## Compact inspection ROV with imaging sonar

**Who and why**
- A rental firm sends small tethered underwater vehicles to quay walls, docks and ships' hulls. Crews change weekly, and units come back knocked, silted and hauled in by the tether.
- Crews need video and sonar pictures, including from under flat ship bottoms.

**Volume and cost**
- 1,000 a year.
- Works cost up to €3,000, without the sonar.

**Use**
- 150 m deep, with a proof test at 1.9 MPa; salt, fresh or silty water up to 30 °C.
- Holds against 1 m/s from ahead and 0.5 m/s from the side, in any attitude.
- Within 2 N of neutral in sea and fresh water.
- One hour a charge with lamps and sonar on.
- 4K video, at least 5,000 lumens, and two parallel laser dots 100 mm apart, as our measuring software expects.
- Measures distance ahead and to the surface it runs along.

**Size and mass, with sonar and plugs**
- Up to 500 × 380 × 250 mm and 7.5 kg.

**Must fit**
- Our tether: 200 m, 4.6 mm thick, for data and an on-off signal, breaks at 785 N. Crews will haul on it until it breaks.
- Our 12.6 V, 10 A chargers. Rated power 500 W.
- Our multibeam sonar: body 118 × 62 mm, 124 mm long; 0.98 kg in air, 0.36 kg in water; four M4 holes on 44 × 38 mm; 12 to 32 V, 20 W.

**Handling and repair**
- A hand's 100 N anywhere on a thruster does no damage.
- The sonar comes off as one unit for camera-only jobs.
- A thruster is changed without opening any pressure-tight housing and without soldering.

**Design reasoning**

## What the water asks

- **Pressure:** 150 m is 1.5 MPa, and the proof test is 1.9 MPa.
- **Current ahead:** a block filling the allowed 380 × 250 mm, at a drag coefficient of 1, takes ½ × 1,025 × 0.095 = 49 N at 1 m/s. I aim for 331 × 225 mm, which takes 38 N.
- **Current abeam:** 500 × 250 mm at 0.5 m/s takes 16 N.
- **Salt to fresh:** about 6.7 litres displaced × 25 g = 168 g of lift lost.
- **Tether:** 785 N from any side.

## Six motions from six thrusters

Holding any attitude means commanding six motions, so six thrusters are the minimum. Two push along the hull. Four stand near vertical, canted 30°. Each gives 22 N.

| Choice | Option | Result |
|---|---|---|
| Cant | Front and rear pairs lean the same way | About 6 N of pure sideways push: fails 16 N |
| | **Front inward, rear outward** | About 37 N |
| Housing | Flat-sided box, 97 mm span, 2.5 mm wall | ½ × 1.5 × (97/2.5)² = 1,130 MPa: fails |
| | Acrylic tube | Needs about 6 mm of wall, and traps the electronics' heat |
| | **Aluminium tube** | 2.5 mm wall, and conducts heat |
| Battery | Six 21700 cells, 104 Wh | 9 Wh left for thrust after an hour of lamps, sonar and electronics (95 W) |
| | **Nine cells, 156 Wh** | 61 Wh left |

The along-hull pair gives 44 N in still water, but in a 1 m/s current it falls short of the 38 N of drag.

## A motor that may fill with water

A shaft seal would wear in silt with 15 bar behind it. So the motors run flooded: coated stators, polymer sleeve bearings, no seal and no gearbox. One thruster design serves all six places, which the cost target favours; only the propellers come in two hands.

| Each thruster | Value |
|---|---|
| Ideal shaft power for 22 N through the 61 mm duct round a 31 mm hub | 35 W |
| Torque for that at 4,500 rpm | 35/471 = 0.07 N·m |
| Motor, rated / peak at 11 A | 0.12 / 0.2 N·m |
| Thrust bearing face | 22 N/34 mm² = 0.65 MPa |

The propeller must therefore be about 60% efficient to stay within rated torque. At 500 rpm per volt, 4,500 rpm needs 9 V before losses, so full thrust fades as the pack nears its 9 V cut-off.

## The dry tube

Standard 101.6 × 3.175 mm tube, bored to 96.6, leaves 2.5 mm. Even as an endless tube it collapses only at 2E/(1−ν²) × (2.5/99.1)³ = 2.5 MPa. Stock 6061 serves the cost target where titanium would not.

Two O-rings seal each cap. The front cap's neck carries camera and dome. The rear cap has twelve sealed sockets, so the housing is wired, closed and vacuum-tested before any outside lead is plugged in.

The pack is 3S3P, to suit the charger. Six motors at 11 A would draw 66 A and trip its 60 A protection, so the controller holds their sum to 36 A. Above 10.8 V it lowers that limit, to 30 A at 12.6 V, which keeps the whole vehicle at 488 W or less before converter losses. The drivers' heat leaves through an aluminium tray into the rear cap. Cells and power board press silicone pads against the tube.

## Hauling 785 N past a plastic fairing

The fairing carries none of the pull. A stepped bar screws into the rear cap and passes through the tail with clearance. The tether hangs on its shackle, with a slack turn before the plug. Pulled sideways at its eye, the bar sees 785 × 45/269 = 131 MPa where it narrows to 14 mm. A pull along the shackle's pin can act 22 mm farther out. A 10 mm tip would then see 785 × 32/98 = 256 MPa, above the alloy's 240 MPa yield, and could stay bent. So the tip is 12 mm thick: 785 × 34/170 = 157 MPa there, and 785 × 67/269 = 196 MPa at the 14 mm step. Tilting on its 18 mm shoulder, the bar also pulls its stud's 10.4 mm neck with 785 × 109/9 = 9.5 kN, or 112 MPa; bending and preload come on top and are to be worked out. The shackle's two 4 mm legs bend under that pull, at 785/2 × 11/6.3 = 685 MPa or more; that it still holds the tether is to be tested, and it needs thicker legs or a swivel.

A 3.04 mm sheet deck forks round the tube and carries the front and rear thrusters on bent ears, the middle ones on flat tabs. A hand's 100 N on a duct's rim puts up to about 220 MPa into it, and 5052-H32 is only sure to bear 160 MPa. So the deck is 6061, bent in the softer T4 temper and then aged to T6, which bears 240 MPa.

## Sonar on the belly, floats beside it

Under a ship the surface of interest is overhead, so the vehicle rests belly up, with the belly ranger facing the hull and the sonar looking ahead along it. The thrusters turn it over for other work. Two floats lift about 0.4 kg, which covers the sonar's 0.36 kg. An acetal plate guards it.

Eight steel weights in outside pockets take 8 × 20.9 g = 167 g of lift. They come out for fresh water.

## Pieces

At 1,000 vehicles a year moulds pay for the plastics; the metal pieces need only bar, tube and sheet.

| Pieces | Material | Process and what it asks |
|---|---|---|
| Shells, nose, tail cap, pod, its trim, cones | PC-ABS | Injection moulded; draft, even walls |
| Ducts, propellers | PA6-GF30 | Injection moulded; duct parts at its throat |
| Motor bases | PBT-GF30 | Injection moulded; bearing seats reamed |
| Cell holders; dome | PC-ABS V0; PC | Injection moulded |
| Tube, caps, rings, lamp parts, rotor hubs, tow bar, posts | 6061-T6 | Turned; caps also milled |
| Deck | 6061-T6 | Laser cut and bent in temper T4, then aged to T6 |
| Tray, bulkhead, cradle | 5052-H32 | Laser cut; tray bent |
| Rotor shafts; trim weights | 316 | Turned and ground; laser cut |
| Guard plate; cell links | Acetal; copper | Cut from sheet |
| Hull foam, floats | Rigid polyurethane foam, 0.25 g/cm³ | Foamed in closed moulds |
| Heat pads; pin guard | Silicone; PC | Moulded or die cut; die cut |
| Circuit boards | FR4 | Assembled and reflowed |

Bought: motors, bearings, cells, camera, sonar, rangers, lasers, LEDs, sockets, plugs, sensors, modules, seals and fasteners.

## Leads, assembly, repair

Wet leads run between foam and tube to keyed plugs on the rear cap. The three tail sockets have different threads, so plugs can't be swapped.

Build order:
1. Rear cap, tray, battery and boards.
2. Tube, then the camera end.
3. Deck with thrusters, then the tow bar.
4. Lamps, nose and tail.
5. Foam and shells.
6. Pod, sonar kit, weights and plugs.

Once its cable is unplugged, four screws, reached through the guard plate, release the sonar kit. To change a thruster, take off kit and pod, undo eight shell screws, lift the foam, pull one plug and undo four screws.

## Check against the brief

| Target | Verdict |
|---|---|
| 500 × 380 × 250 mm | Met: about 440 × 331 × 225, cable bends included |
| 7.5 kg | Met: 6.3 kg by design mass; about 6.8 kg estimated with all cables and board parts |
| 150 m, 1.9 MPa proof | Tube 2.5 MPa by calculation; whole housing to be tested |
| Salt, fresh or silty water up to 30 °C | To be tested; power board estimated at 90 °C; silt can wear the open bearings and the 0.3 mm magnet gap |
| 1 m/s ahead | Missed: the 44 N holds in still water only. Here the ideal 35 W a thruster speeds the water from 1 to 3.26 m/s, which gives 2 × 35/((1 + 3.26)/2) = 33 N against 38 N plus tether drag, ½ × 1,025 × 0.0046 = 2.4 N for each metre across the current. The thrusters must be stronger; to be tested, also on a low battery |
| 0.5 m/s abeam, any attitude | To be tested: the front jets strike the floats and lose thrust |
| Within 2 N of neutral | Estimated +0.6 N at sea, +0.5 N fresh; to be tested in a tank. Without the kit, still to be worked out |
| One hour | Missed if spent against 1 m/s: even ideally the pair takes 2 × 35 = 70 W, so the 61 Wh left last 52 minutes. That needs more cells; gentler use is to be tested |
| 500 W | 488 W at 10.8 V before converter losses. A fixed 36 A limit would draw 563 W on a fresh charge, so the limit falls to 30 A at 12.6 V: 563 − 6 × 12.6 = 487 W. That leaves 12 W for the converters' losses, which are to be measured |
| 12.6 V, 10 A charger | Missed: it charges through the tether socket, on two 5 A poles each way, which leaves no margin: if they share unevenly, one runs above its rating and can overheat. Socket, port and plug need charge poles of a higher rating, perhaps in a larger size; heating to be tested |
| Video, light, lasers | 4K met by camera and recorder. 6,000 lumens at the LEDs, before reflector and glass take their share, so that 5,000 leave the lamps is to be tested; the 9 V LEDs dim as the pack nears its 9 V cut-off: their drivers must also step the voltage up. Lasers sit 100 mm apart; that they run parallel is to be tested |
| Ranging | Fitted both ways; to be tested, as the guard plate overlaps the belly ranger's face by 6 mm |
| Tether pull | Missed for a pull along the shackle's pin, which can bend the shackle for good, so it must change; the bar's tip and steps stay below yield from every side, but its stud isn't shown to. If the fairing snags, the deck alone bears at least 300 N across the bar, then the tube beds in the foam; to be tested |
| 100 N on a thruster | Missed at the spinner: pushed sideways near its tip, it bends the 4 mm shaft at 100 × 29/6.3 = 460 MPa, and annealed 316 yields at about 205. It needs a guard, or a thicker or harder shaft. The deck holds by calculation: at the outer rim about 200 MPa in the rear ears, and 100 × 83/38 = 218 MPa at the anode's hole in the middle tabs, which is 218/240 = 91% of the guaranteed yield. At the duct's centre the worst is about 125 MPa. The whole thruster is to be tested |
| Sonar fit and removal | Met: holes on 44 × 38 mm, 24 V supply, off as one unit by four screws. The floats reach 7 mm ahead of its face; that its beams clear them is to be tested |
| Thruster change | Met: its plug and four screws lie outside the dry housing |
| €3,000 | Not costed yet, which must be done before release; served by stock tube, one thruster design and unsealed motors |

The dome stands 23 mm beyond its ring, for the wide view. It is the part most exposed to knocks, and changing it opens the housing.

To the buyer: the model that follows still has the 5 A charge poles, the weak thrusters and shafts, and the 4 mm shackle. All must change before its release. How much tether must the vehicle hold in a 1 m/s current, and for how much of the hour? The answers set how much stronger the thrusters and the battery must be.

design.py (build123d, millimetres) builds the pieces and their assembly, and ends with product, the parts list, where each made piece names the folder of its shop programs. Its other words: bodies: what moves as one, the first standing still; joins: how the copies of a body hold; joints: a tree, each at 0 in the pose drawn; cables: drawn only; order: each copy with the way it comes from, and how far; show: about six seconds of the product at work; slack: loose by nature, but captive; yearly: how many are made in a year; spec: the ratings, loads, sizes and flows of such a product; drives: what moves each axis; tools: tool points with their payload; balances: it walks, flies, swims or balances. Part 1 of 4:

FILE: design.py
"""Tethered six-thruster inspection ROV with an imaging sonar kit. It stands belly up, nose toward -y."""
from bisect import bisect
from functools import cache
from math import atan2, cos, degrees, hypot, pi, radians, sin, sqrt, tan

from build123d import *


SIDES = (1, -1)
CLEAR = {2: 2.4, 2.5: 2.9, 3: 3.4, 4: 4.5, 5: 5.5}  # clearance holes, ISO 273
PILOT = {2.2: 1.95, 2.9: 2.5}  # holes for thread-forming screws
DRAFT, PIN_DRAFT = 1, 0.7
BREAK, CHAMFER, THREAD_CHAMFER, FINE = 0.3, 0.5, 0.7, 1  # edges; the pitch of the fine threads

# ---- Fairing. Heights count from the hull's axis, where the shells part.
AXIS_Z, FULLNESS, SHELL_DRAFT, WALL, SEAM = 60, 2.6, 1.5, 2.5, 0.3
HULL_ROWS = [(-130, 108, 50), (-113, 123, 55), (-95, 134, 58), (-80, 135, 59), (-50, 129, 60), (-24, 119, 60), (-7, 102, 60), (11, 83, 60),
             (35, 79, 60), (65, 75, 60), (96, 67, 59), (115, 57, 56), (134, 48, 53), (160, 46, 48), (176, 44, 43)]  # y, half width, half height
NOSE_ROWS = [(-130, 108, 50), (-142, 94, 47), (-152, 76, 44), (-159, 57, 40), (-163, 41, 37)]
TAIL_ROWS = [(176, 44, 43), (181, 42, 41), (184, 40, 38), (186, 36, 34)]
HULL_FRONT, HULL_REAR, NOSE_Y, TAIL_Y = HULL_ROWS[0][0], HULL_ROWS[-1][0], NOSE_ROWS[-1][0], TAIL_ROWS[-1][0]
SCOOP_X, SCOOP_R, SCOOP_LEAN, SCOOP_DRAFT = 123, 37.5, 14, 2
SHELL_POSTS = [(114, -110, False), (92, -11, True), (65, 72, True), (37, 158, True)]  # x, y, whether it clamps the deck
SHELL_SCREW, SHELL_SCREW_L, BOSS_D, BOSS_MOUTH, TUNNEL_D, TUNNEL_WALL = 3.5, 16, 7, 3, 7.4, 1.8
DRAINS, DRAIN_SIZE = [(x, y) for x in (-38, 0, 38) for y in (-97,)], (3, 32)
RIBS, RIB_W, RIB_H = [((38, -61), (38, -79)), ((42, -111), (73, -83)), ((4, -111), (17, -101))], 2, 1  # on the belly: from, to
POD_LEAD_AT, POD_LEAD_D = (0, 124), 20  # it passes the rangers' plug
AIR_HOLE = 6  # at the belly's crown, under the pod
WEIGHT, WEIGHT_CORNER, WEIGHT_STACK, WEIGHT_PLAY = (20, 45, 3.42), 3, 2, 0.3
WEIGHT_POCKETS, WEIGHT_SCREW_L = [(53, -66, 46), (53, 10, 42)], 12  # in the back shell: x, y, floor
INSERT, INSERT_BOSS = (5.6, 8), 11  # the hole of an M4 heat-set insert, and its boss

# ---- Buoyancy foam. A room is left free for leads, ears and fittings: from x, to x, from y, to y, height
FOAM_Y, FOAM_W, FOAM_GAP, FOAM_FLOOR, FOAM_FORK = (-107.7, 173), 208, 0.3, 1.8, (24, -78)
FOAM_HEAD_ROOM, FOAM_PLUG_ROOM = (81, 89, 53), (122, 44.5)  # for the tube's rear screws: from y, to y, radius; for the plugs: to y, radius
BELLY_ROOMS = [(0, 57, -112, 100, 8), (0, 110, -112, -89, 32), (48, 100, -66, -36, 8), (30, 74, 88, 121, 14), (37, 70, 114, 158, 22), (0, 70, 118, 140, 37),
               (0, 16, 118, 161, 60), (0, 11, 155, 180, 25), (0, 29, 163, 180, 22)]
BACK_ROOMS = [(0, 57, -112, 100, 12), (0, 110, -116, -103, 32), (46, 82, -112, -89, 14), (48, 74, -95, -58, 11), (48, 90, 10, 36, 8), (48, 70, 64, 80, 12), (30, 70, 87, 118, 28),
              (0, 16, 118, 150, 38), (0, 22, 130, 162, 30), (0, 30, 148, 180, 18), (0, 11, 145, 180, 32)]
NOSE_FOAM_ROWS = [(-116.8, 103, 47.2), (-130, 102, 46.5), (-139.7, 90, 43.8)]
POD_FOAM_Y, POD_FOAM_W, POD_FOAM_FLOOR, POD_FOAM_GROOVE = (-26, 131), 132, 49, (6, 14)

# ---- Thrusters. In a thruster z is the axis, the struts are at +z, and +x points at its mount.
CANT = 30
FRONT_AT, MIDDLE_AT, REAR_AT = (127, -60, 12), (119, 30), (93, 134, 2)
DUCT_L, DUCT_R, DUCT_BORE_R, DUCT_CREST, DUCT_THROAT = 38, 35, 30.5, 10, -2
DUCT_LIP, DUCT_EXIT, DUCT_BELL = (32.8, 33.8), (31.2, 33.2), (31, 12)
PAD_X, PAD_Z, PAD_PITCH, PAD_ROWS, PAD_RIB, PAD_BOSS, PAD_INSERT = 39, -8, 18, 13, 2, 7.5, (4, 6)  # four M3 heat-set inserts
POD_R, SPIGOT_R, SPIGOT_H, SCREW_R, SMALL_SCREW = 15.5, 13.6, 1.2, 10, 2.2
BASE_Z, BASE_WEB, BASE_WALL, BASE_BOSS = (10, 21), 2.5, 3, 4.8
STRUT_Z, STRUT_T, STRUT_ANGLES = 11, 2.4, (90, 180, 270)
FOOT_W, FOOT_R, FOOT_SCREW_Z, FOOT_SCREW_R, FOOT_HEAD = 4.4, (22, 26.5, 32.3), 15, 34.4, 3.8
LEAD_STRUT_W, LEAD_SLOT_W, LEAD_FLOOR, LEAD_HOLE_X, LEAD_D = 7, 4.2, 13, 8.6, 3.6
SLEEVE_TUBE, SLEEVE_TUBE_D, STATOR_SEAT = (-9, 20.5), 8, (7, 10.5)
# ISO 3547 flanged sleeve, with its bore as sold. The press closes that to 4.05, which leaves 0.07 round the shaft
SLEEVE_D, SLEEVE_BORE, SLEEVE_L, SLEEVE_FLANGE, SLEEVE_PRESS, END_PLAY = 5.5, 4.12, 6, (9.5, 0.75), 0.08, 0.1
STATOR_D, STATOR_BORE, STATOR_Z, WINDING, TEETH, MAGNETS = 22, 8.05, (-9, 7), 2.5, 9, 12  # frame 2216
RING_D, RING_BORE, MAGNET_BORE, RING_Z = 27.5, 25.7, 22.6, (-16, 8)
HUB_Z, HUB_BOSS_D, HUB_PRESS, HUB_SCREW = (-17.5, -12.5), 8, 0.04, 2.5
SHAFT_D, SHAFT_RUN, SHAFT_PRESS, SHAFT_KNURL, SHAFT_TOP = 4, 3.98, 4.03, 3, 27
COLLAR_D, COLLAR_L, SET_SCREW, SET_SCREW_L = 8, 5, 2.5, 3  # DIN 705
CUP_BORE_R, CUP_Z, CUP_BULGE = 13.9, (-19.5, 9.3), 0.3
BLADES, BLADE_R, BLADE_PITCH, BLADE_SWEEP, BLADE_Z, BLADE_T, BLADE_EDGE = 3, 29.5, 60, 80, -3, (2.4, 1.4), 0.8
CONE_H, CONE_WALL, CONE_TIP_R, CONE_FLOOR, CONE_TUNNEL, CONE_BOSS, CONE_GAP = 25, 1.8, 6, 2, 5.2, 8, 0.1

# ---- Pressure housing: 4 inch tube, bored through, with plug caps
TUBE_D, TUBE_WALL, TUBE_Y, SEAL_BORE, SEAL_PLAY = 101.6, 3.175, (-102, 90), 96.6, 0.2
FLANGE_T, PLUG_L, CAP_SCREW_AT, CAP_SCREW_ANGLES, CAP_SCREW_DEPTH = 6, 20, 5, (90, 210, 330), 6
MOUTH_BORE, MOUTH_L = 98.4, 7  # the O-rings pass the screw holes 0.4 clear, once the lead-in has centred the plug
GROOVE_D, GROOVE_W, GROOVES_AT, CORD = 93.6, 2.7, (10, 14.6), 2  # O-ring 92 x 2, stretched 2% and squeezed 25%
CAP_HOLLOW, CAP_STEP, FRONT_WALL, REAR_WALL = (80, 89), 15, 6, 7
FRONT_FACE, REAR_FACE = TUBE_Y[0] - FLANGE_T, TUBE_Y[1] + FLANGE_T
PILOT_D, PILOT_L, NECK_D, NECK_L, NECK_THREAD_L, NECK_BORES, CAMERA_WALL, LENS_HOLE = 66, 4.5, 60, 51, 8, (55, 47), (35, 38), 19
LAND_D, LAND_H, FACE_CORD, RELIEF_W, RELIEF_DEEP, RECESS = 51, 1.15, 1.5, 2.5, 0.8, 0.2  # face seals, squeezed 23%
SHORT_RELIEF, WINDOW_SEAT = 2, (0.3, 1.5)  # the seat that centres a window in its ring: play, depth
BULKHEAD_SCREW_R, BULKHEAD_TAP, CAMERA_PITCH = 44, 9.5, 24
DOME_R, DOME_WALL, DOME_FLANGE = 25, 3.5, (58, 3)
DOME_RING_D, DOME_RING_L, DOME_RING_LIP = 65, 14, 2
REAR_BOSS, GLAND_R, GLAND_ANGLES, PORT_THREAD = (50, 8), 35.5, (15, 45, 75), 8
GLAND_AF, GLAND_HEX_L, GLAND_NOSE, SENSOR_AT = 14, 5, (10, 6), (9.5, -13)  # a head holds an O-ring 9 x 1.5
LEAD_PLUG_D, LEAD_PLUG_L, ELBOW_L, ELBOW_BOOT = 12.5, 18, 15, (7, 10.5, 10)  # boot: diameter, height, reach
REAR_TAB_AT, REAR_TAB_TAP, TRAY_SCREW_AT, TRAY_TAP = (14, 15), 9.5, (20, 10), 8
LEAK_PROBE = (94.8, 89.4, 0.3)

# ---- Deck, bulkhead and what they carry
DECK_T, DECK_R, DECK_SLOT, FRONT_EAR_W, REAR_EAR_W, EAR_END, NOTCH_GAP = 3.04, 4, 51.6, 40, 32, 12, 1.2
FORK_FRONT, FORK_ROOT_R, REAR_BEVEL = -92, 8, 5
MIDDLE_TAB_W, MIDDLE_TAB_END, FRONT_TAB_AT, TAIL_TAB_AT = 30, 15, (88, 14), (20, 174, 14)
ANODE, ANODE_X = (20, 5), 93
TOW_STEPS, TOW_THREAD, TOW_STUD, TOW_TAP, TOW_PLAY = [(18, 38), (14, 73), (12, 94)], 12, 11, 11, 1.5  # steps: diameter, end
TOW_EYE, TOW_EYE_AT, TOW_EYE_MOUTH, SHACKLE = 4.5, 87, 5.5, (4, 16, 28)  # shackle: wire and pin, inner width, inner length
BULKHEAD, BULKHEAD_T, BULKHEAD_CORNER, NOSE_SCREW_AT, FLOOD_D = (196, 78), 4.76, 18, (82, 27), 14
BULKHEAD_Y = FRONT_FACE - BULKHEAD_T
LAMP_X, LAMP_D, LAMP_TAIL, LAMP_POT, LAMP_THREAD, LAMP_THREAD_Z, LAMP_LAND = 68, 36, (20, 7), (16, 24), 33, (28, 35), 27
LAMP_WAIST = (26, 19)
LAMP_BORE, LAMP_FLOOR, LAMP_WIRE, GLASS, BEZEL_D, BEZEL_L, BEZEL_LIP = 24, 30, (6.3, 3.2), (31, 3.5), 37, 12.5, 1.5
STAR, LED_SIZE, LASER_AT, LASER = (22, 1.6), 7, (50, 24), (13, 40)
LASER_SOCKET, LASER_NOSE, LASER_PLUG_L = (6, 8), (5, 3), 8
SOCKETS = {"accessory": (-24, -6), "tether": (24, -6), "card": (0, -22)}
SOCKET_NOSES = {"accessory": 12, "tether": 14, "card": 10}  # three threads, so that no plug fits another's socket
SOCKET_THREAD, SOCKET_NUT = 14, (17, 4)  # hole and nut pass the plug that is moulded on a socket's lead; nut: across flats, height
SOCKET_RIM, SOCKET_FLANGE_T, SOCKET_NOSE_L, SOCKET_L = 2, 3, 6, 12
GRIP_L, BOOT_L, PROBE_HOLE = 28, 10, 7  # the plugs' sleeves stand beyond the tow bar
CAMERA, SACHET, COMPASS = (32, 18), (25, 15, 3), (14, 14, 3)

# ---- Battery and electronics
CELL_D, CELL_L, CELL_PITCH, CELL_PLAY, BATTERY_Y = 21.2, 70, 22.7, 0.3, -80  # 21700
HOLDER_D, HOLDER_H, HOLDER_WALL, HOLDER_BOSS, HOLDER_WINDOW = 94.4, 8, 1.6, (7, 5), (17, 5, 3.2)
LINK_T, LINK_W = 0.46, 10
MODULE_AT, MODULE, MODULE_PARTS, MODULE_SCREW_Z, LUG = 35.6, (44, 53), (30, 36, 5), 12, (6, 5, 15)
MODULE_SOCKET, CAMERA_SOCKET, CAMERA_SOCKET_Z = (16, 4, 4.4), (14, 5, 6), 37
CELL_PAD, CELL_PAD_PRESS = (16, 50), 0.2
BOARD_PAD, BOARD_PAD_Y = (7, 32, 5), 8  # lap over the power board, length, height; its place along the board
TRAY_T, TRAY_R, TRAY_NECK, TRAY_WINDOW, SUPPLY_NOTCH = 1.9, 2, 50, (53, 12, 22), (18, 15)
CLINCH = {3: (4.2, 6.3, 1.5), 4: (5.4, 7.9, 2)}  # self-clinching nuts: hole, body, height
BOARD, BOARD_T, BOARD_Y, BOARD_HOLES, BOARD_HOLE, BOARD_CORNER = (72, 64), 1.6, 34, (64, 56), 3.2, 3
PAD_T, GUARD_T, SPACER_L, SPACER_AF, SPACER_STUD = 1.5, 1.5, 14, 5.5, 12
PLUG_PITCH, MOTOR_PLUG_Y, POWER_W, POWER_RECESS = 17.5, 19, 80, (54, 12)  # the power plugs stand in a row along an edge
WIRE_HOLE, OUTLET_PITCH, OUTLET_HOLE, OUTLET_Y = 3, 7.2, 2.7, -5  # XT60
LAMP_PLUG_PITCH, LAMP_PLUG_PEG, LAMP_PLUG_PEG_Y = 2.5, 1.7, 8.43  # Nano-Fit
DRIVER_PLUGS = {"plus": (31.5, -8), "minus": (31.5, -16), "throttle": (0, -28.6)}
POWER_PLUGS = {"minus": (-7, 4.6), "plus": (7, 4.6), "right lamp": (-22.5, 21), "left lamp": (22.5, 21), "accessory": (13.5, 28.7), "control": (34.5, -13)}
CONTROL_PLUGS = {"upper driver": (19, -27), "power": (-18, -27), "lower driver": (0, -27), "depth": (16, 27), "rangers": (0, 27), "accessory": (-16, 27),
                 "video": (31, -8), "modem": (-31, -8), "battery": (31, 10), "leak": (-31, 10), "front cap": (-16, 12)}

# ---- Ranger pod on the belly
POD_PLAN, POD_CORNERS = [(63, -58), (75, -8), (61, 56), (23, 140)], (7, 60, 80, 20)
POD_TOP, POD_WALL, POD_DRAFT, POD_EDGE, POD_SKIRT = 84, 2.3, 3, 3.5, 50
KIT_SCREWS, KIT_BOSS_Z = [(54.6, -8), (37, 44.5)], 64  # a key reaches them through the guard plate's windows and slots
TRIM, TRIM_RIM, TRIM_T, TRIM_Z, TRIM_WINDOW = (110, 14), 3.5, 1.5, 73, (107, 11)
RANGER, RANGER_Y, RANGER_SCREW_AT, RANGER_SCREW, RANGER_EAR_T = (108, 12, 16), -55.2, (44, -34), 2.9, 3
ALTIMETER_Y, ALTIMETER, ALTIMETER_SCREW_X, ALTIMETER_SOCKET_Z = 100, (26, 17), 19, 74

# ---- Sonar kit
CRADLE_T, CRADLE_ARM, CRADLE_TAIL, CRADLE_WINDOWS = 3.04, 8, (120, 58), [(0, 8.5, 28, 76), (38, 1, 18, 62)]  # windows: x, y, width, length
SONAR, SONAR_CORNER, SONAR_Y, SONAR_BACK = (118, 62), 30, (-56, -20, 38), (102, 53, 18)
SONAR_FACE_T, HORN_CHORD, HORN_RISE, HORN_Z, HORN_BLEND, SONAR_RIB, SONAR_CROSS_Y = 3, 76, 27, (35, 57), 12, 4, 27
SONAR_SCREWS, BOOT = [(22, -14), (22, 24)], (16, 14)
POST_X, POST_Y, POST_AF, POST_D, POST_STUD, POST_TAP = 80, (-33, 14), 9.525, 8, 10.2, 10
POST_THREAD, POST_NECK = 5, 3.8
FLOAT_D, FLOAT_Y, FLOAT_Z, FLOAT_TAIL_R = 45, (-93, 94), 132, 15
FLOAT_SEAT, FLOAT_WASHER = 3.5, (24, 8.4, 2)  # DIN 9021 M8
PLATE_Z, PLATE_T, PLATE_W, PLATE_Y, PLATE_ROUND = 150, 4, 172, (-41, 21), (65, 28)
MAIN_WINDOW, SIDE_WINDOW, WINDOW_R = (62, 44, -2), (27, 29, 58, -10.5), 5
PLATE_SLOT, PLATE_SPOKE, SEGMENT = (43, 10.5, 44.5), 9, (47.5, 60)

# ---- Places that follow from the sizes above
MIDDLE_Z = DECK_T / 2 + PAD_X
CRADLE_TOP = POD_TOP + CRADLE_T
HUB_FACE = SLEEVE_TUBE[0] - SLEEVE_FLANGE[1] - END_PLAY
COLLAR_Z = SLEEVE_TUBE[1] + SLEEVE_FLANGE[1] + END_PLAY
LAMP_L = LAMP_THREAD_Z[1] + LAND_H
TRAY_FRONT = BATTERY_Y + CELL_L + HOLDER_BOSS[1]
DRIVER_Z = TRAY_T / 2 + PAD_T
OUTER_BOARD_Z = DRIVER_Z + BOARD_T + SPACER_L
LEAD_Z = LEAD_FLOOR + LEAD_SLOT_W / 2
BOSS_Y = REAR_FACE + REAR_BOSS[1]
TOW_AT = (0, BOSS_Y + DECK_T, REAR_TAB_AT[1])
HULL = Pos(0, 0, AXIS_Z)
UP = (Align.CENTER, Align.CENTER, Align.MIN)
DOWN = (Align.CENTER, Align.CENTER, Align.MAX)


def polar(r, angle):
    return r * cos(radians(angle)), r * sin(radians(angle))


def pairs(points):
    """Each point and its mirror image across x = 0."""
    return [(s * x, *rest) for x, *rest in points for s in SIDES]


def corners(width, length):
    return pairs([(width / 2, length / 2), (width / 2, -length / 2)])


def fore(x, y, z):
    """A place whose z points forward and whose y points up."""
    return Location(Plane((x, y, z), (1, 0, 0), (0, -1, 0)))


def aft(x, y, z):
    """A place whose z points aft and whose y points down."""
    return Location(Plane((x, y, z), (1, 0, 0), (0, 1, 0)))


def under(x, y, z):
    """A place whose z points down."""
    return Pos(x, y, z) * Rot(0, 180, 0)


def radial(angle, r, z):
    """A place whose z points away from the z axis."""
    return Rot(0, 0, angle) * Pos(r, 0, z) * Rot(0, 90, 0)


THRUSTERS = [Location(Plane(*frame)) for frame in (
    *[((s * FRONT_AT[0], *FRONT_AT[1:]), (-s * cos(radians(CANT)), 0, -sin(radians(CANT))), (-s * sin(radians(CANT)), 0, cos(radians(CANT)))) for s in SIDES],
    *[((s * MIDDLE_AT[0], MIDDLE_AT[1], MIDDLE_Z), (0, 0, -1), (0, -1, 0)) for s in SIDES],
    *[((s * REAR_AT[0], *REAR_AT[1:]), (-s * cos(radians(CANT)), 0, sin(radians(CANT))), (s * sin(radians(CANT)), 0, cos(radians(CANT)))) for s in SIDES])]
THRUSTER_NAMES = [f"{station} {side}" for station in ("front", "middle", "rear") for side in ("right", "left")]
RIGHT_HANDED = (0, 3, 5)  # the other three turn left
PAD_CENTRES = [(place * Pos(PAD_X, 0, PAD_Z)).position for place in THRUSTERS]
GLANDS = [(s * polar(GLAND_R, a)[0], up * polar(GLAND_R, a)[1]) for up in SIDES for a in GLAND_ANGLES for s in SIDES]  # x, z
CELLS = [(i * CELL_PITCH, k * CELL_PITCH) for k in (-1, 0, 1) for i in (-1, 0, 1)]
KIT_POSTS = pairs([(POST_X, y) for y in POST_Y])


# ================================================================ Sketch helpers
def half_section(points):
    """The section of a round piece, from (radius, z) points."""
    with BuildSketch(Plane.XZ) as section:
        Polygon(*points, align=None)
    return section.sketch


def discs(points, d, plane=Plane.XY):
    with BuildSketch(plane) as sketch:
        with Locations(*points):
            Circle(d / 2)
    return sketch.sketch


def rounded_outline(half):
    """A symmetric outline from the (x, y, corner radius) of its right half."""
    points = [*half, *[(-x, y, r) for x, y, r in reversed(half)]]
    with BuildSketch() as outline:
        Polygon(*[p[:2] for p in points], align=None)
        for radius in sorted({r for _, _, r in points} - {0}):
            vertices = outline.vertices()
            fillet([vertices.sort_by_distance((x, y, 0))[0] for x, y, r in points if r == radius], radius)
    face = outline.face()
    return face if face.normal_at().Z > 0 else -face


def pins(points, d, z0, z1, draft=PIN_DRAFT):
    """Round bosses or core pins, d across at z0, which widen toward z1 by the draft."""
    wide = d / 2 + abs(z1 - z0) * tan(radians(draft))
    with BuildPart() as one:
        revolve(half_section([(0, z0), (d / 2, z0), (wide, z1), (0, z1)]), Axis.Z)
    return [Pos(x, y) * one.solid() for x, y in points]


def smooth(rows, count):
    """Evenly spaced rows on curves that pass through the given ones and never overshoot them."""
    steps = [hypot(b[0] - a[0], b[1] - a[1]) for a, b in zip(rows, rows[1:])]
    knots = [sum(steps[:k]) for k in range(len(rows))]
    rates = [[(v - u) / h for u, v in zip(a, b)] for a, b, h in zip(rows, rows[1:], steps)]
    slopes = [rates[0], *([2 * p * q / (p + q) if p * q > 0 else 0 for p, q in zip(a, b)] for a, b in zip(rates, rates[1:])), rates[-1]]
    out = []
    for s in (knots[-1] * i / (count - 1) for i in range(count)):
        k = min(bisect(knots, s), len(steps)) - 1
        t, h = (s - knots[k]) / steps[k], steps[k]
        out.append([(1 + 2 * t) * (1 - t) ** 2 * a + t * (1 - t) ** 2 * h * p + t * t * (3 - 2 * t) * b + t * t * (t - 1) * h * q
                    for a, b, p, q in zip(rows[k], rows[k + 1], slopes[k], slopes[k + 1])])
    return out


def arch(y, a, b, foot=0):
    """Half a superellipse across the hull, from +x over the crown at b to -x. It leans in by the shells' draft."""
    lean, points = abs(b) * tan(radians(SHELL_DRAFT)), []
    for t in (k * pi / 12 for k in range(13)):
        r = (abs(cos(t)) ** FULLNESS + abs(sin(t)) ** FULLNESS) ** (-1 / FULLNESS)
        points.append(Vector((a - lean * r * sin(t)) * r * cos(t), y, foot + (b - foot) * r * sin(t)))
    ends = [Vector(-lean, 0, way * (b - foot)) * (pi / 12) for way in SIDES]
    return Edge.make_spline(points, ends, parameters=list(range(13)), scale=False)


@cache
def hull_half(inset=0.0):
    """The hull above its parting plane. With an inset it is the room inside, which runs 1 past the rim and the ends."""
    rows, past, wires = smooth(HULL_ROWS, 30), 1 if inset else 0, []
    for k, (y, a, b) in enumerate(rows):
        before, after = rows[max(k - 1, 0)], rows[min(k + 1, len(rows) - 1)]
        a, b = (size - inset * hypot(1, (after[i] - before[i]) / (after[0] - before[0])) for i, size in ((1, a), (2, b)))
        y += past * ((k == len(rows) - 1) - (k == 0))
        wires.append(Wire([arch(y, a, b, -past), Edge.make_line((-a, y, -past), (a, y, -past))]))
    return Solid.make_loft(wires)


def end_body(rows, inset=0.0):
    """Nose or tail as a solid; with an inset, the room inside, open toward the hull."""
    outward = 1 if rows[-1][0] > rows[0][0] else -1
    rows = [(rows[0][0] + outward * SEAM, *rows[0][1:]), *rows[1:]]
    return Solid.make_loft([Wire([arch(y - outward * inset, a - 0.7 * inset, s * (b - 0.8 * inset)) for s in SIDES]) for y, a, b in smooth(rows, 9)])


def scoops(lean, grow=0.0):
    """The two bays in which the front ducts nest. They lean inward with height, clear of the jet."""
    reach, length = AXIS_Z + 5, 140
    sections = [Pos(SCOOP_X + length / 2 - SCOOP_R - z * tan(radians(lean)), FRONT_AT[1], z)
                * Face(Wire([Edge.make_three_point_arc((SCOOP_R - length / 2, r), (SCOOP_R - length / 2 - r, 0), (SCOOP_R - length / 2, -r)),
                             *Wire.make_polygon([(SCOOP_R - length / 2, -r), (length / 2, -r), (length / 2, r), (SCOOP_R - length / 2, r)], close=False).edges()]))
                for z in (-3, reach) for r in [SCOOP_R + grow + z * tan(radians(SCOOP_DRAFT))]]
    right = Solid.make_loft([face.outer_wire() for face in sections], ruled=True)
    return [right, right.mirror(Plane.YZ)]


def notches(rows):
    """Openings in a shell's rim, from (y, width, height), through both sides."""
    out = []
    for y, width, height in rows:
        flare = height * tan(radians(3))
        outline = Wire.make_polygon([(25, y - width / 2 - flare, -2), (25, y + width / 2 + flare, -2), (25, y + width / 2, height), (25, y - width / 2, height)])
        right = Solid.extrude(Face(outline), (90, 0, 0))
        out += [right, right.mirror(Plane.YZ)]
    return out


def notch_rows(front, middle, rear):
    rows = [(FRONT_AT[1], FRONT_EAR_W, front), (PAD_CENTRES[2].Y, MIDDLE_TAB_W, middle), (REAR_AT[1], REAR_EAR_W, rear)]
    return [(y, width + 2 * NOTCH_GAP, height) for y, width, height in rows]


BELLY_NOTCHES = [*notch_rows(11, 2.3, 24), (REAR_AT[1], 7, 37)]  # ears and motor leads
BACK_NOTCHES = [*notch_rows(14, 2.3, 2.3), (MIDDLE_AT[1] - LEAD_Z, 7, 10)]


def post_foot(on_deck):
    return DECK_T / 2 if on_deck else 0


def drain_slots():
    with BuildSketch() as slots:
        with Locations(*DRAINS):
            SlotOverall(DRAIN_SIZE[1], DRAIN_SIZE[0], rotation=90)
    return slots.sketch


def post_place(x, y):
    """A post's place, whose x points at the side wall."""
    before, after = (min(smooth(HULL_ROWS, 150), key=lambda row: abs(row[0] - y - step)) for step in (-4, 4))
    return Pos(x, y) * Rot(0, 0, round(-degrees(atan2(after[1] - before[1], after[0] - before[0]))))


def shell_posts(d, rib, draft):
    """Posts that stand on the deck or at the parting plane, and are tied to the side wall by a rib."""
    out = []
    for x, y, on_deck in SHELL_POSTS:
        with BuildPart() as post:
            add(pins([(0, 0)], d, post_foot(on_deck), AXIS_Z, draft))
            with BuildSketch(Plane.XY.offset(post_foot(on_deck) + 0.5)):
                Rectangle(14, rib, align=(Align.MIN, Align.CENTER))
            extrude(amount=AXIS_Z - 5, taper=-PIN_DRAFT)
        right = (post_place(x, y) * post.solid()) & hull_half(WALL / 2)
        out += [right.solid(), right.solid().mirror(Plane.YZ)]
    return out


def shell_skin(lean):
    with BuildPart() as skin:
        add(hull_half())
        add(scoops(lean), mode=Mode.SUBTRACT)
        add(hull_half(WALL).cut(*scoops(lean, WALL)), mode=Mode.SUBTRACT)
    return skin.solid()


# ================================================================ Fairing
KIT_INSERTS = pairs([(x, y, KIT_BOSS_Z) for x, y in KIT_SCREWS])


def insert_holes(places):
    """Straight as far as the insert reaches, and drafted beyond it."""
    r, length = INSERT[0] / 2, INSERT[1]
    with BuildPart() as pin:
        revolve(half_section([(0, 0), (r, 0), (r, -length), (r - length * tan(radians(DRAFT)), -2 * length), (0, -2 * length)]), Axis.Z)
    return [Pos(place) * pin.solid() for place in places]


def belly_ribs():
    """Three mirrored pairs of short ribs ahead of the pod."""
    with BuildPart() as ribs:
        with BuildSketch(Plane.XY.offset(AXIS_Z + RIB_H + 1)):
            for start, end in RIBS:
                for s in SIDES:
                    SlotCenterPoint((s * (start[0] + end[0]) / 2, (start[1] + end[1]) / 2), (s * end[0], end[1]), RIB_W)
        extrude(amount=-AXIS_Z / 3)
        add(Pos(0, 0, RIB_H) * hull_half(), mode=Mode.INTERSECT)
        add(hull_half(WALL / 2), mode=Mode.SUBTRACT)
    return ribs.part


@cache
def make_belly_shell(drilled=True):
    with BuildPart() as shell:
        add(shell_skin(SCOOP_LEAN))
        add(shell_posts(BOSS_D, 1.6, PIN_DRAFT))
        add(belly_ribs())
        add([pin.cut(hull_half(WALL / 2)) for pin in pins(pairs(KIT_SCREWS), INSERT_BOSS, KIT_BOSS_Z, 35, DRAFT)])
        add(insert_holes(KIT_INSERTS), mode=Mode.SUBTRACT)
        for x, y, on_deck in pairs(SHELL_POSTS):
            add(pins([(x, y)], BOSS_MOUTH, post_foot(on_deck), AXIS_Z, -PIN_DRAFT)[0] & hull_half(0.8 * WALL), mode=Mode.SUBTRACT)
        add(notches(BELLY_NOTCHES), mode=Mode.SUBTRACT)
        extrude(drain_slots(), AXIS_Z, mode=Mode.SUBTRACT)
        extrude(discs([POD_LEAD_AT], POD_LEAD_D), AXIS_Z, mode=Mode.SUBTRACT)
        if drilled:
            extrude(discs([(0, 0)], AIR_HOLE), KIT_BOSS_Z, mode=Mode.SUBTRACT)
    return shell.part


def tunnels(grow=0.0):
    """Screw wells in the back shell"""
    return [pin for x, y, on_deck in pairs(SHELL_POSTS) for pin in pins([(x, y)], TUNNEL_D + 2 * grow, post_foot(on_deck) + WALL - grow, AXIS_Z)]


def weight_plan(play=0.0):
    with BuildSketch() as plan:
        RectangleRounded(WEIGHT[0] + 2 * play, WEIGHT[1] + 2 * play, WEIGHT_CORNER + play)
    return plan.sketch


def weight_pockets(grow=0.0):
    """Four pockets for the trim weights, open to the outside"""
    with BuildPart() as pockets:
        for x, y, floor in pairs(WEIGHT_POCKETS):
            extrude(Pos(x, y, floor - grow) * weight_plan(WEIGHT_PLAY + grow), AXIS_Z - floor + grow + 1, taper=-SHELL_DRAFT)
    return pockets.solids()


def weight_bosses(d, length):
    return [pin for x, y, floor in pairs(WEIGHT_POCKETS) for pin in pins([(x, y)], d, floor - length, floor - 1, DRAFT)]


@cache
def make_back_shell():
    """Built crown up like the belly shell, and turned over in the product"""
    with BuildPart() as shell:
        add(shell_skin(0))
        add(shell_posts(TUNNEL_D + 2 * TUNNEL_WALL, 9, PIN_DRAFT))
        add([pocket & hull_half(WALL / 2) for pocket in weight_pockets(WALL)])
        add(weight_bosses(INSERT_BOSS, INSERT[1] + 1))
        add([*tunnels(), *weight_pockets()], mode=Mode.SUBTRACT)
        add(insert_holes(pairs(WEIGHT_POCKETS)), mode=Mode.SUBTRACT)
        extrude(discs([p[:2] for p in pairs(SHELL_POSTS)], SHELL_SCREW + 0.4), 2 * WALL, mode=Mode.SUBTRACT)
        add(notches(BACK_NOTCHES), mode=Mode.SUBTRACT)
        extrude(drain_slots(), AXIS_Z, mode=Mode.SUBTRACT)
    return shell.part


def along_y(points, d, y0, y1, draft=PIN_DRAFT):
    """As pins, but along y, at (x, z) points."""
    return [fore(0, 0, 0) * pin for pin in pins(points, d, -y0, -y1, draft)]


LAMP_WELL_Y = -140
NOSE_SCREWS = corners(2 * NOSE_SCREW_AT[0], 2 * NOSE_SCREW_AT[1])


@cache
def make_nose():
    lamps, mid_wall = pairs([(LAMP_X, 0)]), end_body(NOSE_ROWS, WALL / 2)
    behind = fore(0, BULKHEAD_Y, 0) * Box(*BULKHEAD, BULKHEAD_Y - HULL_FRONT, align=UP)
    with BuildPart() as nose:
        add(end_body(NOSE_ROWS))
        add(end_body(NOSE_ROWS, WALL), mode=Mode.SUBTRACT)
        add([well & mid_wall for well in along_y(lamps, BEZEL_D + 5, LAMP_WELL_Y, NOSE_Y, DRAFT)])
        add([boss & (mid_wall + behind) for boss in along_y(NOSE_SCREWS, BOSS_D, BULKHEAD_Y, NOSE_Y)])
        add([pin & (end_body(NOSE_ROWS, 0.8 * WALL) + behind) for pin in along_y(NOSE_SCREWS, BOSS_MOUTH, BULKHEAD_Y, NOSE_Y, -PIN_DRAFT)], mode=Mode.SUBTRACT)
        add(along_y(lamps, BEZEL_D + 1, LAMP_WELL_Y + 1, NOSE_Y - 1, DRAFT), mode=Mode.SUBTRACT)
        add(along_y(pairs([LASER_AT]), LASER[0] + 1, LAMP_WELL_Y, NOSE_Y - 1, 0), mode=Mode.SUBTRACT)
        add(along_y([(0, 0)], DOME_RING_D + 1, LAMP_WELL_Y, NOSE_Y - 1, 0), mode=Mode.SUBTRACT)
    return nose.part


@cache
def make_tail_cap():
    """Carries the three sockets, and stands clear of the tow bar. One hole leads a test probe to the relief valve, the other rinses the depth sensor"""
    screws = pairs([TAIL_TAB_AT[::2]])
    with BuildPart() as cap:
        add(end_body(TAIL_ROWS))
        add(end_body(TAIL_ROWS, WALL), mode=Mode.SUBTRACT)
        add(along_y(screws, BOSS_D, TAIL_TAB_AT[1], TAIL_Y - 1, DRAFT))
        add(along_y(screws, CLEAR[3], TAIL_Y, TAIL_TAB_AT[1]), mode=Mode.SUBTRACT)
        with BuildSketch(Plane.XZ.offset(-TAIL_Y)):
            with Locations(*SOCKETS.values()):
                Circle(SOCKET_THREAD / 2 + 0.15)
            with Locations(*pairs([SENSOR_AT])):
                Circle(PROBE_HOLE / 2)
            with Locations(TOW_AT[::2]):
                Circle(TOW_STEPS[-1][0] / 2 + TOW_PLAY)
        extrude(amount=WALL + 1, mode=Mode.SUBTRACT)
    return cap.part


def foam_hollows(rooms):
    """What is left free under a core: the tube with its screws and plugs, and the rooms."""
    r, (head0, head1, head_r), (plug_y, plug_r), step = TUBE_D / 2 + FOAM_GAP, FOAM_HEAD_ROOM, FOAM_PLUG_ROOM, REAR_FACE + FOAM_GAP
    with BuildPart() as room:
        with BuildSketch():
            Polygon((0, FOAM_Y[0] - 1), (r, FOAM_Y[0] - 1), (r, head0 - 1), (head_r, head0), (head_r, head1), (r, head1 + 1), (r, step), (plug_r, step + 1), (plug_r, plug_y - 1), (0, plug_y + 3), align=None)
        revolve(axis=Axis.Y)
        for x0, x1, y0, y1, height in rooms:
            with BuildSketch():
                with Locations(*pairs([((x0 + x1) / 2, (y0 + y1) / 2)]) if x0 else [(0, (y0 + y1) / 2)]):
                    RectangleRounded(x1 - x0 if x0 else 2 * x1, y1 - y0, 4)
            extrude(amount=height, taper=DRAFT)
    return room.part


def foam_core(rooms, lean, post_d, pockets=()):
    """Rigid closed-cell buoyancy foam, shut in between deck, tube and shell"""
    inset, (y0, y1), (fork, fork_y) = WALL + FOAM_GAP, FOAM_Y, FOAM_FORK
    with BuildPart() as foam:
        with BuildSketch(Plane.XY.offset(FOAM_FLOOR)):
            with Locations((0, (y0 + y1) / 2)):
                Rectangle(FOAM_W, y1 - y0)
        extrude(amount=AXIS_Z, taper=DRAFT)
        add(hull_half(inset), mode=Mode.INTERSECT)
        add(scoops(lean, inset), mode=Mode.SUBTRACT)
        add(foam_hollows(rooms), mode=Mode.SUBTRACT)
        with BuildSketch(mode=Mode.PRIVATE) as notch:
            with Locations(*[post_place(x, y) * Pos(FOAM_W / 10, 0) for x, y, on_deck in SHELL_POSTS if on_deck]):
                SlotCenterToCenter(FOAM_W / 5, post_d + 2 * FOAM_GAP)
            mirror(about=Plane.YZ)
            with Locations((0, y0)):
                RectangleRounded(2 * fork, 2 * (fork_y - y0), 8)
        for face in notch.faces():
            extrude(face, AXIS_Z, dir=(0, 0, 1), taper=-DRAFT, mode=Mode.SUBTRACT)
        for pocket in pockets:
            add(pocket, mode=Mode.SUBTRACT)
    return foam.part


@cache
def make_foam_core():
    return foam_core(BELLY_ROOMS, SCOOP_LEAN, BOSS_D)


@cache
def make_back_foam():
    return foam_core(BACK_ROOMS, 0, TUNNEL_D + 2 * TUNNEL_WALL, [*weight_pockets(WALL + FOAM_GAP), *weight_bosses(INSERT_BOSS + 2 * FOAM_GAP, WEIGHT_SCREW_L + FOAM_GAP)])


def nose_foam_holes():
    fittings = (([(0, 0)], DOME_RING_D), (pairs([(LAMP_X, 0)]), BEZEL_D), (pairs([LASER_AT]), LASER[0]))
    return [pin for points, d in fittings for pin in along_y(points, d + 2 * FOAM_GAP, NOSE_FOAM_ROWS[-1][0], NOSE_FOAM_ROWS[0][0])]


def make_nose_foam():
    """It slips over neck, lamps and lasers, between the bulkhead's screws and the nose"""
    front, back = NOSE_FOAM_ROWS[-1][0], NOSE_FOAM_ROWS[0][0]
    with BuildPart() as foam:
        add(end_body(NOSE_FOAM_ROWS))
        add(nose_foam_holes(), mode=Mode.SUBTRACT)
        with BuildSketch(Plane.XZ.offset(-back)):
            for x, z in NOSE_SCREWS:
                with Locations(Pos(x, z) * Rot(0, 0, degrees(atan2(z, x / 3))) * Pos(BULKHEAD_CORNER / 2, 0)):
                    SlotCenterToCenter(BULKHEAD_CORNER, BOSS_D + 2)
        extrude(amount=back - front, taper=-DRAFT, mode=Mode.SUBTRACT)
    return foam.part


def trim_weight_plan():
    with BuildSketch() as plan:
        add(weight_plan())
        Circle(CLEAR[4] / 2, mode=Mode.SUBTRACT)
    return plan.sketch


def make_trim_weight():
    """Eight lie in the back's pockets at sea, and are taken out for fresh water. Moved fore or aft, they trim the pitch"""
    with BuildPart() as weight:
        extrude(trim_weight_plan(), WEIGHT[2])
    return weight.part


def make_pod_foam():
    """It lies on the belly inside the pod, keyed on the four bosses"""
    with BuildPart() as foam:
        with BuildSketch(Plane.XY.offset(POD_TOP)):
            with Locations((0, sum(POD_FOAM_Y) / 2)):
                Rectangle(POD_FOAM_W, POD_FOAM_Y[1] - POD_FOAM_Y[0])
        extrude(amount=POD_FOAM_FLOOR - POD_TOP, taper=-DRAFT)
        add(pod_body(POD_WALL + FOAM_GAP), mode=Mode.INTERSECT)
        add(Pos(0, 0, FOAM_GAP) * hull_half(), mode=Mode.SUBTRACT)
        add(pins(pairs(KIT_SCREWS), INSERT_BOSS + 2 * FOAM_GAP, POD_FOAM_FLOOR, POD_TOP, DRAFT), mode=Mode.SUBTRACT)
        with BuildSketch(Plane.XY.offset(POD_TOP - POD_SKIRT)):  # for the altimeter, its ears and its plug
            with Locations((0, ALTIMETER_Y)):
                Circle(ALTIMETER[0] / 2)
                SlotCenterToCenter(2 * ALTIMETER_SCREW_X, 8)
                Rectangle(LEAD_PLUG_D + 1, POD_SKIRT, align=(Align.CENTER, Align.MIN))
        extrude(amount=POD_SKIRT, taper=-DRAFT, mode=Mode.SUBTRACT)
        with BuildSketch(Plane.XZ):  # a groove for the rangers' lead
            with Locations(Pos(0, POD_TOP) * Rot(0, 0, 180)):
                Trapezoid(*POD_FOAM_GROOVE, 90 - 2 * DRAFT, align=(Align.CENTER, Align.MIN))
        extrude(amount=ALTIMETER_Y, both=True, mode=Mode.SUBTRACT)
    return foam.part


def pod_body(inset=0.0):
    with BuildPart() as body:
        plan = rounded_outline([(x - inset, y + inset * ((y < POD_PLAN[1][1]) - (y > POD_PLAN[2][1])), r - inset) for (x, y), r in zip(POD_PLAN, POD_CORNERS)])
        extrude(Pos(0, 0, POD_TOP - inset) * plan, POD_SKIRT, dir=(0, 0, -1), taper=-POD_DRAFT)
        fillet(body.edges().group_by(Axis.Z)[-1], POD_EDGE - inset)
    return body.solid()


TRIM_AT = Pos(0, POD_PLAN[0][1] - (POD_TOP - TRIM_Z) * tan(radians(POD_DRAFT)), TRIM_Z) * Rot(90 - POD_DRAFT, 0, 0)
RANGER_EAR_Z = TRIM_Z - RANGER[1] / 2 + RANGER_EAR_T
RANGER_SCREWS = pairs([RANGER_SCREW_AT, (ALTIMETER_SCREW_X, ALTIMETER_Y)])


def trim_window():
    with BuildSketch(Plane.XZ.offset(-POD_PLAN[0][1] - 2 * POD_WALL)) as window:
        with Locations((0, TRIM_Z)):
            SlotOverall(*TRIM_WINDOW)
    return window.sketch


@cache
def make_ranger_pod():
    roof = POD_TOP - POD_WALL / 2
    with BuildPart() as pod:
        add(pod_body())
        add(pod_body(POD_WALL), mode=Mode.SUBTRACT)
        add(Pos(0, 0, SEAM) * hull_half(), mode=Mode.SUBTRACT)
        add(pins(pairs(KIT_SCREWS), 2 * CLEAR[4], KIT_BOSS_Z, roof))
        add(pins(RANGER_SCREWS, 2 * RANGER_SCREW, RANGER_EAR_Z, roof))
        add(pins(pairs(KIT_SCREWS), CLEAR[4], POD_TOP, KIT_BOSS_Z), mode=Mode.SUBTRACT)
        add(pins(RANGER_SCREWS, PILOT[RANGER_SCREW], RANGER_EAR_Z, POD_TOP - POD_WALL, -PIN_DRAFT), mode=Mode.SUBTRACT)
        with BuildSketch(Plane.XY.offset(POD_TOP)):
            with Locations(*pairs(SONAR_SCREWS)):
                Circle(4.75)  # flood holes, which also take the heads of the sonar's screws
            with Locations((0, ALTIMETER_Y)):
                Circle(ALTIMETER[0] / 2 + 0.3)
        extrude(amount=-POD_WALL, mode=Mode.SUBTRACT)
        extrude(trim_window(), 4 * POD_WALL, mode=Mode.SUBTRACT)
    return pod.part


def make_ranger_trim():
    with BuildPart() as trim:
        with BuildSketch():
            SlotOverall(*TRIM)
        extrude(amount=TRIM_T, taper=5)
        with BuildSketch():
            SlotOverall(TRIM_WINDOW[0] - 0.4, TRIM_WINDOW[1] - 0.4)
        extrude(amount=-TRIM_T, taper=3)
        with BuildSketch():
            SlotOverall(TRIM[0] - 2 * TRIM_RIM, TRIM[1] - 2 * TRIM_RIM)
        extrude(amount=TRIM_T, both=True, mode=Mode.SUBTRACT)
    return trim.part


# ================================================================ Thruster
def countersink(head, d, sunk=1.0):
    """The room of a 90 degree head whose top lies at z = 0."""
    with BuildPart() as room:
        revolve(half_section([(0, sunk), (head / 2 + sunk, sunk), (d / 2, (d - head) / 2), (0, (d - head) / 2)]), Axis.Z)
    return room.solid()


FOOT_SCREWS = [radial(angle, FOOT_SCREW_R, FOOT_SCREW_Z) for angle in STRUT_ANGLES]
PAD_SCREWS = [Pos(PAD_X, y, PAD_Z + z) * Rot(0, 90, 0) for y, z in corners(PAD_PITCH, PAD_ROWS)]


def make_duct(drilled=True):
    end = DUCT_L / 2
    with BuildPart() as duct:
        with BuildSketch(Plane.XZ):
            with BuildLine():
                Polyline((DUCT_EXIT[1], -end), (DUCT_EXIT[0], -end), (DUCT_BORE_R, DUCT_THROAT), DUCT_BELL)
                SagittaArc(DUCT_BELL, (DUCT_LIP[0], end), 0.35)
                Line((DUCT_LIP[0], end), (DUCT_LIP[1], end))
                SagittaArc((DUCT_LIP[1], end), (DUCT_R, DUCT_CREST), 0.25)
                SagittaArc((DUCT_R, DUCT_CREST), (DUCT_EXIT[1], -end), 0.3)
            make_face()
        revolve(axis=Axis.Z)
        with BuildPart(mode=Mode.PRIVATE) as pad:  # mounting pad: four bosses, tied in pairs by ribs
            with BuildSketch(Plane.YZ.offset(PAD_X)):
                with Locations((0, PAD_Z)):
                    with GridLocations(PAD_PITCH, PAD_ROWS, 2, 2):
                        Circle(PAD_BOSS / 2)
                    with GridLocations(PAD_PITCH, 0, 2, 1):
                        Rectangle(PAD_RIB, PAD_ROWS)
            extrude(amount=-12, taper=-DRAFT)
            Cylinder(DUCT_EXIT[0] + 1, 2 * DUCT_L, mode=Mode.SUBTRACT)
        add(pad.part)
        add([place * pins([(0, 0)], PAD_INSERT[0], 0, -PAD_INSERT[1] - 1, 0)[0] for place in PAD_SCREWS], mode=Mode.SUBTRACT)
        with BuildSketch(Plane.XY.offset(STRUT_Z)):  # recesses for the motor base's feet, and a notch for the strut that carries the lead
            with PolarLocations(0, len(STRUT_ANGLES), STRUT_ANGLES[0], STRUT_ANGLES[-1]):
                Rectangle(FOOT_R[2] + 0.05, FOOT_W + 0.2, align=(Align.MIN, Align.CENTER))
            Rectangle(PAD_X, LEAD_STRUT_W + 0.2, align=(Align.MIN, Align.CENTER))
        extrude(amount=end - STRUT_Z, taper=-PIN_DRAFT, mode=Mode.SUBTRACT)
        if drilled:
            add([place * countersink(FOOT_HEAD, SMALL_SCREW) for place in FOOT_SCREWS], mode=Mode.SUBTRACT)
            add([place * pins([(0, 0)], SMALL_SCREW + 0.2, 1, -5, 0)[0] for place in FOOT_SCREWS], mode=Mode.SUBTRACT)
    return duct.part


CONE_SCREWS = [(0, SCREW_R), (0, -SCREW_R)]
FOOT_BORE = 7.4

def make_motor_base(drilled=True):
    """Hub, struts and bearing tube in one; the wide strut is a channel for the lead."""
    (z0, z1), top, lean = BASE_Z, DUCT_L / 2, tan(radians(DRAFT))
    floor, tube, bore = z0 + BASE_WEB, SLEEVE_TUBE_D / 2, POD_R - BASE_WALL
    with BuildPart() as base:
        revolve(half_section([
            (0, SLEEVE_TUBE[0]), (tube - 0.35, SLEEVE_TUBE[0]), (tube - 0.15, SLEEVE_TUBE[0] + 0.5), (tube, STATOR_SEAT[0]), (STATOR_SEAT[1] / 2, STATOR_SEAT[0]),
            (STATOR_SEAT[1] / 2 + 0.1, z0), (POD_R, z0), (POD_R + 0.2, STRUT_Z), (POD_R, z1), (SPIGOT_R, z1), (SPIGOT_R - 0.1, z1 + SPIGOT_H), (bore, z1 + SPIGOT_H),
            (bore - 10 * lean, floor), (SLEEVE_FLANGE[0] / 2 + 8 * lean, floor), (SLEEVE_FLANGE[0] / 2, SLEEVE_TUBE[1]), (0, SLEEVE_TUBE[1])]), Axis.Z)
        with BuildSketch(Plane.XY.offset(STRUT_Z)):
            with PolarLocations(0, len(STRUT_ANGLES), STRUT_ANGLES[0], STRUT_ANGLES[-1]):
                half = [(POD_R - 1, STRUT_T / 2), (FOOT_R[0], STRUT_T / 2), (FOOT_R[1], FOOT_W / 2), (FOOT_R[2], FOOT_W / 2)]
                Polygon(*[(x, -y) for x, y in half], *reversed(half), align=None)
            with Locations((POD_R - 2, 0)):
                Rectangle(DUCT_LIP[1] - POD_R + 2, LEAD_STRUT_W, align=(Align.MIN, Align.CENTER))
        extrude(amount=top - STRUT_Z, taper=PIN_DRAFT)
        add(pins(CONE_SCREWS, BASE_BOSS + 1, z1 + SPIGOT_H, floor - 1))
        add(pins(CONE_SCREWS, PILOT[SMALL_SCREW], z1 + SPIGOT_H, floor, -PIN_DRAFT), mode=Mode.SUBTRACT)
        with BuildSketch(Plane.XY.offset(LEAD_FLOOR)):
            with Locations((LEAD_HOLE_X, 0)):
                Rectangle(DUCT_R, LEAD_SLOT_W, align=(Align.MIN, Align.CENTER))
        extrude(amount=BASE_Z[1], taper=-PIN_DRAFT, mode=Mode.SUBTRACT)
        extrude(discs([(LEAD_HOLE_X, 0)], LEAD_SLOT_W + 1, Plane.XY.offset(z0)), BASE_WEB, mode=Mode.SUBTRACT)
        if drilled:
            add(pins([(0, 0)], SLEEVE_D, *SLEEVE_TUBE, 0), mode=Mode.SUBTRACT)
            add([place * pins([(0, 0)], PILOT[SMALL_SCREW], 0, -FOOT_BORE, 0)[0] for place in FOOT_SCREWS], mode=Mode.SUBTRACT)
        else:
            add(pins([(0, 0)], SLEEVE_D - 0.9, *SLEEVE_TUBE), mode=Mode.SUBTRACT)
    return base.part


def cone_body(inset=0.0, foot=0.0):
    """An ogive with a round tip."""
    r, h, tip = POD_R - inset, CONE_H - inset, CONE_TIP_R - inset
    shoulder = (tip * cos(radians(45)), h - tip + tip * sin(radians(45)))
    with BuildPart() as body:
        with BuildSketch(Plane.XZ):
            with BuildLine():
                Polyline((0, h), (0, foot), (r, foot))
                Spline((r, foot), shoulder, tangents=((-0.03, 1), (-1, 1)))
                RadiusArc(shoulder, (0, h), -tip)
            make_face()
        revolve(axis=Axis.Z)
    return body.solid()


def make_cone():
    """One moulding serves as the fixed cone and as the spinner."""
    seat = SPIGOT_H
    with BuildPart() as cone:
        add(cone_body(0, CONE_GAP))
        add(cone_body(CONE_WALL), mode=Mode.SUBTRACT)
        with BuildPart(mode=Mode.PRIVATE) as bosses:
            with BuildSketch(Plane.XY.offset(seat)):
                with Locations(*[(0, s * (SCREW_R + CONE_BOSS / 2)) for s in SIDES]):
                    SlotCenterToCenter(CONE_BOSS, CONE_BOSS, rotation=90)
            extrude(amount=CONE_H, taper=-PIN_DRAFT)
            add(cone_body(CONE_WALL / 2), mode=Mode.INTERSECT)
        add(bosses.part)
        add(pins(CONE_SCREWS, CONE_TUNNEL, seat + CONE_FLOOR, CONE_H), mode=Mode.SUBTRACT)
        extrude(discs(CONE_SCREWS, CLEAR[HUB_SCREW] - 0.2, Plane.XY.offset(seat)), CONE_FLOOR, mode=Mode.SUBTRACT)
    return cone.part


def blade_station(angle, hand):
    """The plane of a blade's section: x outward, y along the axis, origin on the axis at the pitch helix's height."""
    return Plane((0, 0, BLADE_Z + hand * BLADE_PITCH * angle / 360), (*polar(1, angle), 0), (*polar(1, angle - 90), 0))


def propeller(hand):
    """A cup that fits over the rotor, with three wide-tipped blades of constant pitch."""
    z0, z1 = CUP_Z
    with BuildPart() as blade:
        for u in (-1, -0.75, -0.5, -0.25, 0, 0.25, 0.5, 0.75, 1):
            root, tip = (BLADE_EDGE + (t - BLADE_EDGE) * (1 - u * u) for t in BLADE_T)
            reach = BLADE_R - 5 * u ** 4
            with BuildSketch(blade_station(u * BLADE_SWEEP / 2, hand)):
                Polygon((POD_R - 0.7, -root / 2), (reach, -tip / 2), (reach, tip / 2), (POD_R - 0.7, root / 2), align=None)
        loft()
    with BuildPart() as prop:
        revolve(half_section([(0, z0 - SPIGOT_H), (SPIGOT_R - 0.1, z0 - SPIGOT_H), (SPIGOT_R, z0), (POD_R, z0), (POD_R + CUP_BULGE, BLADE_Z), (POD_R + 0.05, z1),
                              (CUP_BORE_R + 0.4, z1), (CUP_BORE_R, HUB_Z[0]), (0, HUB_Z[0])]), Axis.Z)
        with PolarLocations(0, BLADES):
            add(blade.part)
        extrude(discs(CONE_SCREWS, CLEAR[HUB_SCREW] - 0.2, Plane.XY.offset(HUB_Z[0])), -5, mode=Mode.SUBTRACT)
    return prop.part


def make_right_propeller():
    return propeller(1)


def make_left_propeller():
    with BuildPart() as prop:
        add(mirror(propeller(1), Plane.XZ, mode=Mode.PRIVATE))
    return prop.part


def make_rotor_hub():
    """The magnet ring is pressed on its knurled rim, the shaft into its bore; its boss takes the thrust"""
    (z0, z1), rim, seat, bore = HUB_Z, RING_D / 2, (RING_BORE + HUB_PRESS) / 2, SHAFT_D / 2
    with BuildPart() as hub:
        revolve(half_section([(bore, z0), (rim, z0), (rim, RING_Z[0]), (seat, RING_Z[0]), (seat, z1 - CHAMFER), (seat - CHAMFER, z1), (HUB_BOSS_D / 2, z1),
                              (HUB_BOSS_D / 2, HUB_FACE), (bore + BREAK, HUB_FACE), (bore, HUB_FACE - BREAK)]), Axis.Z)
        extrude(discs(CONE_SCREWS, HUB_SCREW, Plane.XY.offset(z0)), z1 - z0, mode=Mode.SUBTRACT)
    return hub.part


def make_rotor_shaft():
    """Its outer end is knurled, and enters the hub last"""
    z0, press, run = HUB_Z[0], SHAFT_PRESS / 2, SHAFT_RUN / 2
    with BuildPart() as shaft:
        revolve(half_section([(0, z0), (press - BREAK, z0), (press, z0 + BREAK), (press, HUB_FACE - BREAK), (run, HUB_FACE - BREAK),
                              (run, SHAFT_TOP - BREAK), (run - BREAK, SHAFT_TOP), (0, SHAFT_TOP)]), Axis.Z)
    return shaft.part


def make_stator():
    (z0, z1), r = STATOR_Z, STATOR_D / 2
    with BuildPart() as stator:
        with BuildSketch(Plane.XY.offset(z0)):
            Circle(r)
            Circle(r - 1, mode=Mode.SUBTRACT)
            with PolarLocations(r, TEETH, 180 / TEETH):
                Rectangle(4, 1.6, mode=Mode.SUBTRACT)
            with PolarLocations(r - 3.2, TEETH):
                Rectangle(5.4, 2)
            Circle(5.5)
            Circle(STATOR_BORE / 2, mode=Mode.SUBTRACT)
        extrude(amount=z1 - z0)
        with BuildSketch(Plane.XY.offset(z0 - WINDING)):
            with PolarLocations(r - 3.3, TEETH):
                RectangleRounded(3.8, 3.9, 0.8)
        extrude(amount=z1 - z0 + 2 * WINDING)
    return stator.part


def make_magnet_ring():
    with BuildPart() as ring:
        with BuildSketch(Plane.XY.offset(STATOR_Z[0])):
            Circle(RING_BORE / 2)
            Circle(MAGNET_BORE / 2, mode=Mode.SUBTRACT)
            with PolarLocations(RING_BORE / 2, MAGNETS):
                Rectangle(6, 1.2, mode=Mode.SUBTRACT)
        extrude(amount=STATOR_Z[1] - STATOR_Z[0])
        add(tube(RING_D, RING_BORE, *RING_Z))
        chamfer(ring.edges().group_by(Axis.Z)[0].sort_by(SortBy.RADIUS)[0], BREAK)
    return ring.part


def tube(d, bore, z0, z1):
    with BuildPart() as ring:
        revolve(half_section([(bore / 2, z0), (d / 2, z0), (d / 2, z1), (bore / 2, z1)]), Axis.Z)
    return ring.part


def make_sleeve_bearing():
    with BuildPart() as sleeve:
        add(tube(SLEEVE_FLANGE[0], SLEEVE_BORE, 0, SLEEVE_FLANGE[1]))
        add(tube(SLEEVE_D + SLEEVE_PRESS, SLEEVE_BORE, SLEEVE_FLANGE[1] - SLEEVE_L, 0))
    return sleeve.part


def make_shaft_collar():
    with BuildPart() as collar:
        add(tube(COLLAR_D, SHAFT_D + 0.02, 0, COLLAR_L))
        extrude(discs([(0, COLLAR_L / 2)], SET_SCREW, Plane.YZ), COLLAR_D, mode=Mode.SUBTRACT)
    return collar.part


# ================================================================ Pressure housing. On a cap, z points out of the tube from its outer face.
LEAD_IN = (0.6, 2.3)  # for the O-rings: across, along
PLUG_STEP_Z = BREAK - FLANGE_T - MOUTH_L
CAP_SCREW_Z = -FLANGE_T - CAP_SCREW_AT
GROOVES_Z = [-FLANGE_T - at - GROOVE_W / 2 for at in GROOVES_AT]
TUBE_L = TUBE_Y[1] - TUBE_Y[0]
TUBE_SCREWS = [(angle + turn, end * (TUBE_L / 2 - CAP_SCREW_AT)) for end, turn in ((1, 0), (-1, 180)) for angle in CAP_SCREW_ANGLES]
BULKHEAD_SCREWS = [polar(BULKHEAD_SCREW_R, 45 + 90 * k) for k in range(4)]
NECK_THREAD_Z = (NECK_L - LAND_H - NECK_THREAD_L, NECK_L - LAND_H)


def make_pressure_tube():
    end, r, bore = TUBE_L / 2, TUBE_D / 2, SEAL_BORE / 2
    inside = [(MOUTH_BORE / 2 + CHAMFER, end), (MOUTH_BORE / 2, end - CHAMFER), (MOUTH_BORE / 2, end - MOUTH_L), (bore, end - MOUTH_L - LEAD_IN[1])]
    with BuildPart() as housing:
        revolve(half_section([(r, -end), (r, end), *inside, *[(x, -z) for x, z in reversed(inside)]]), Axis.Z)
        add([radial(angle, r, z) * pins([(0, 0)], CLEAR[3], 1, -6, 0)[0] for angle, z in TUBE_SCREWS], mode=Mode.SUBTRACT)
    return housing.part
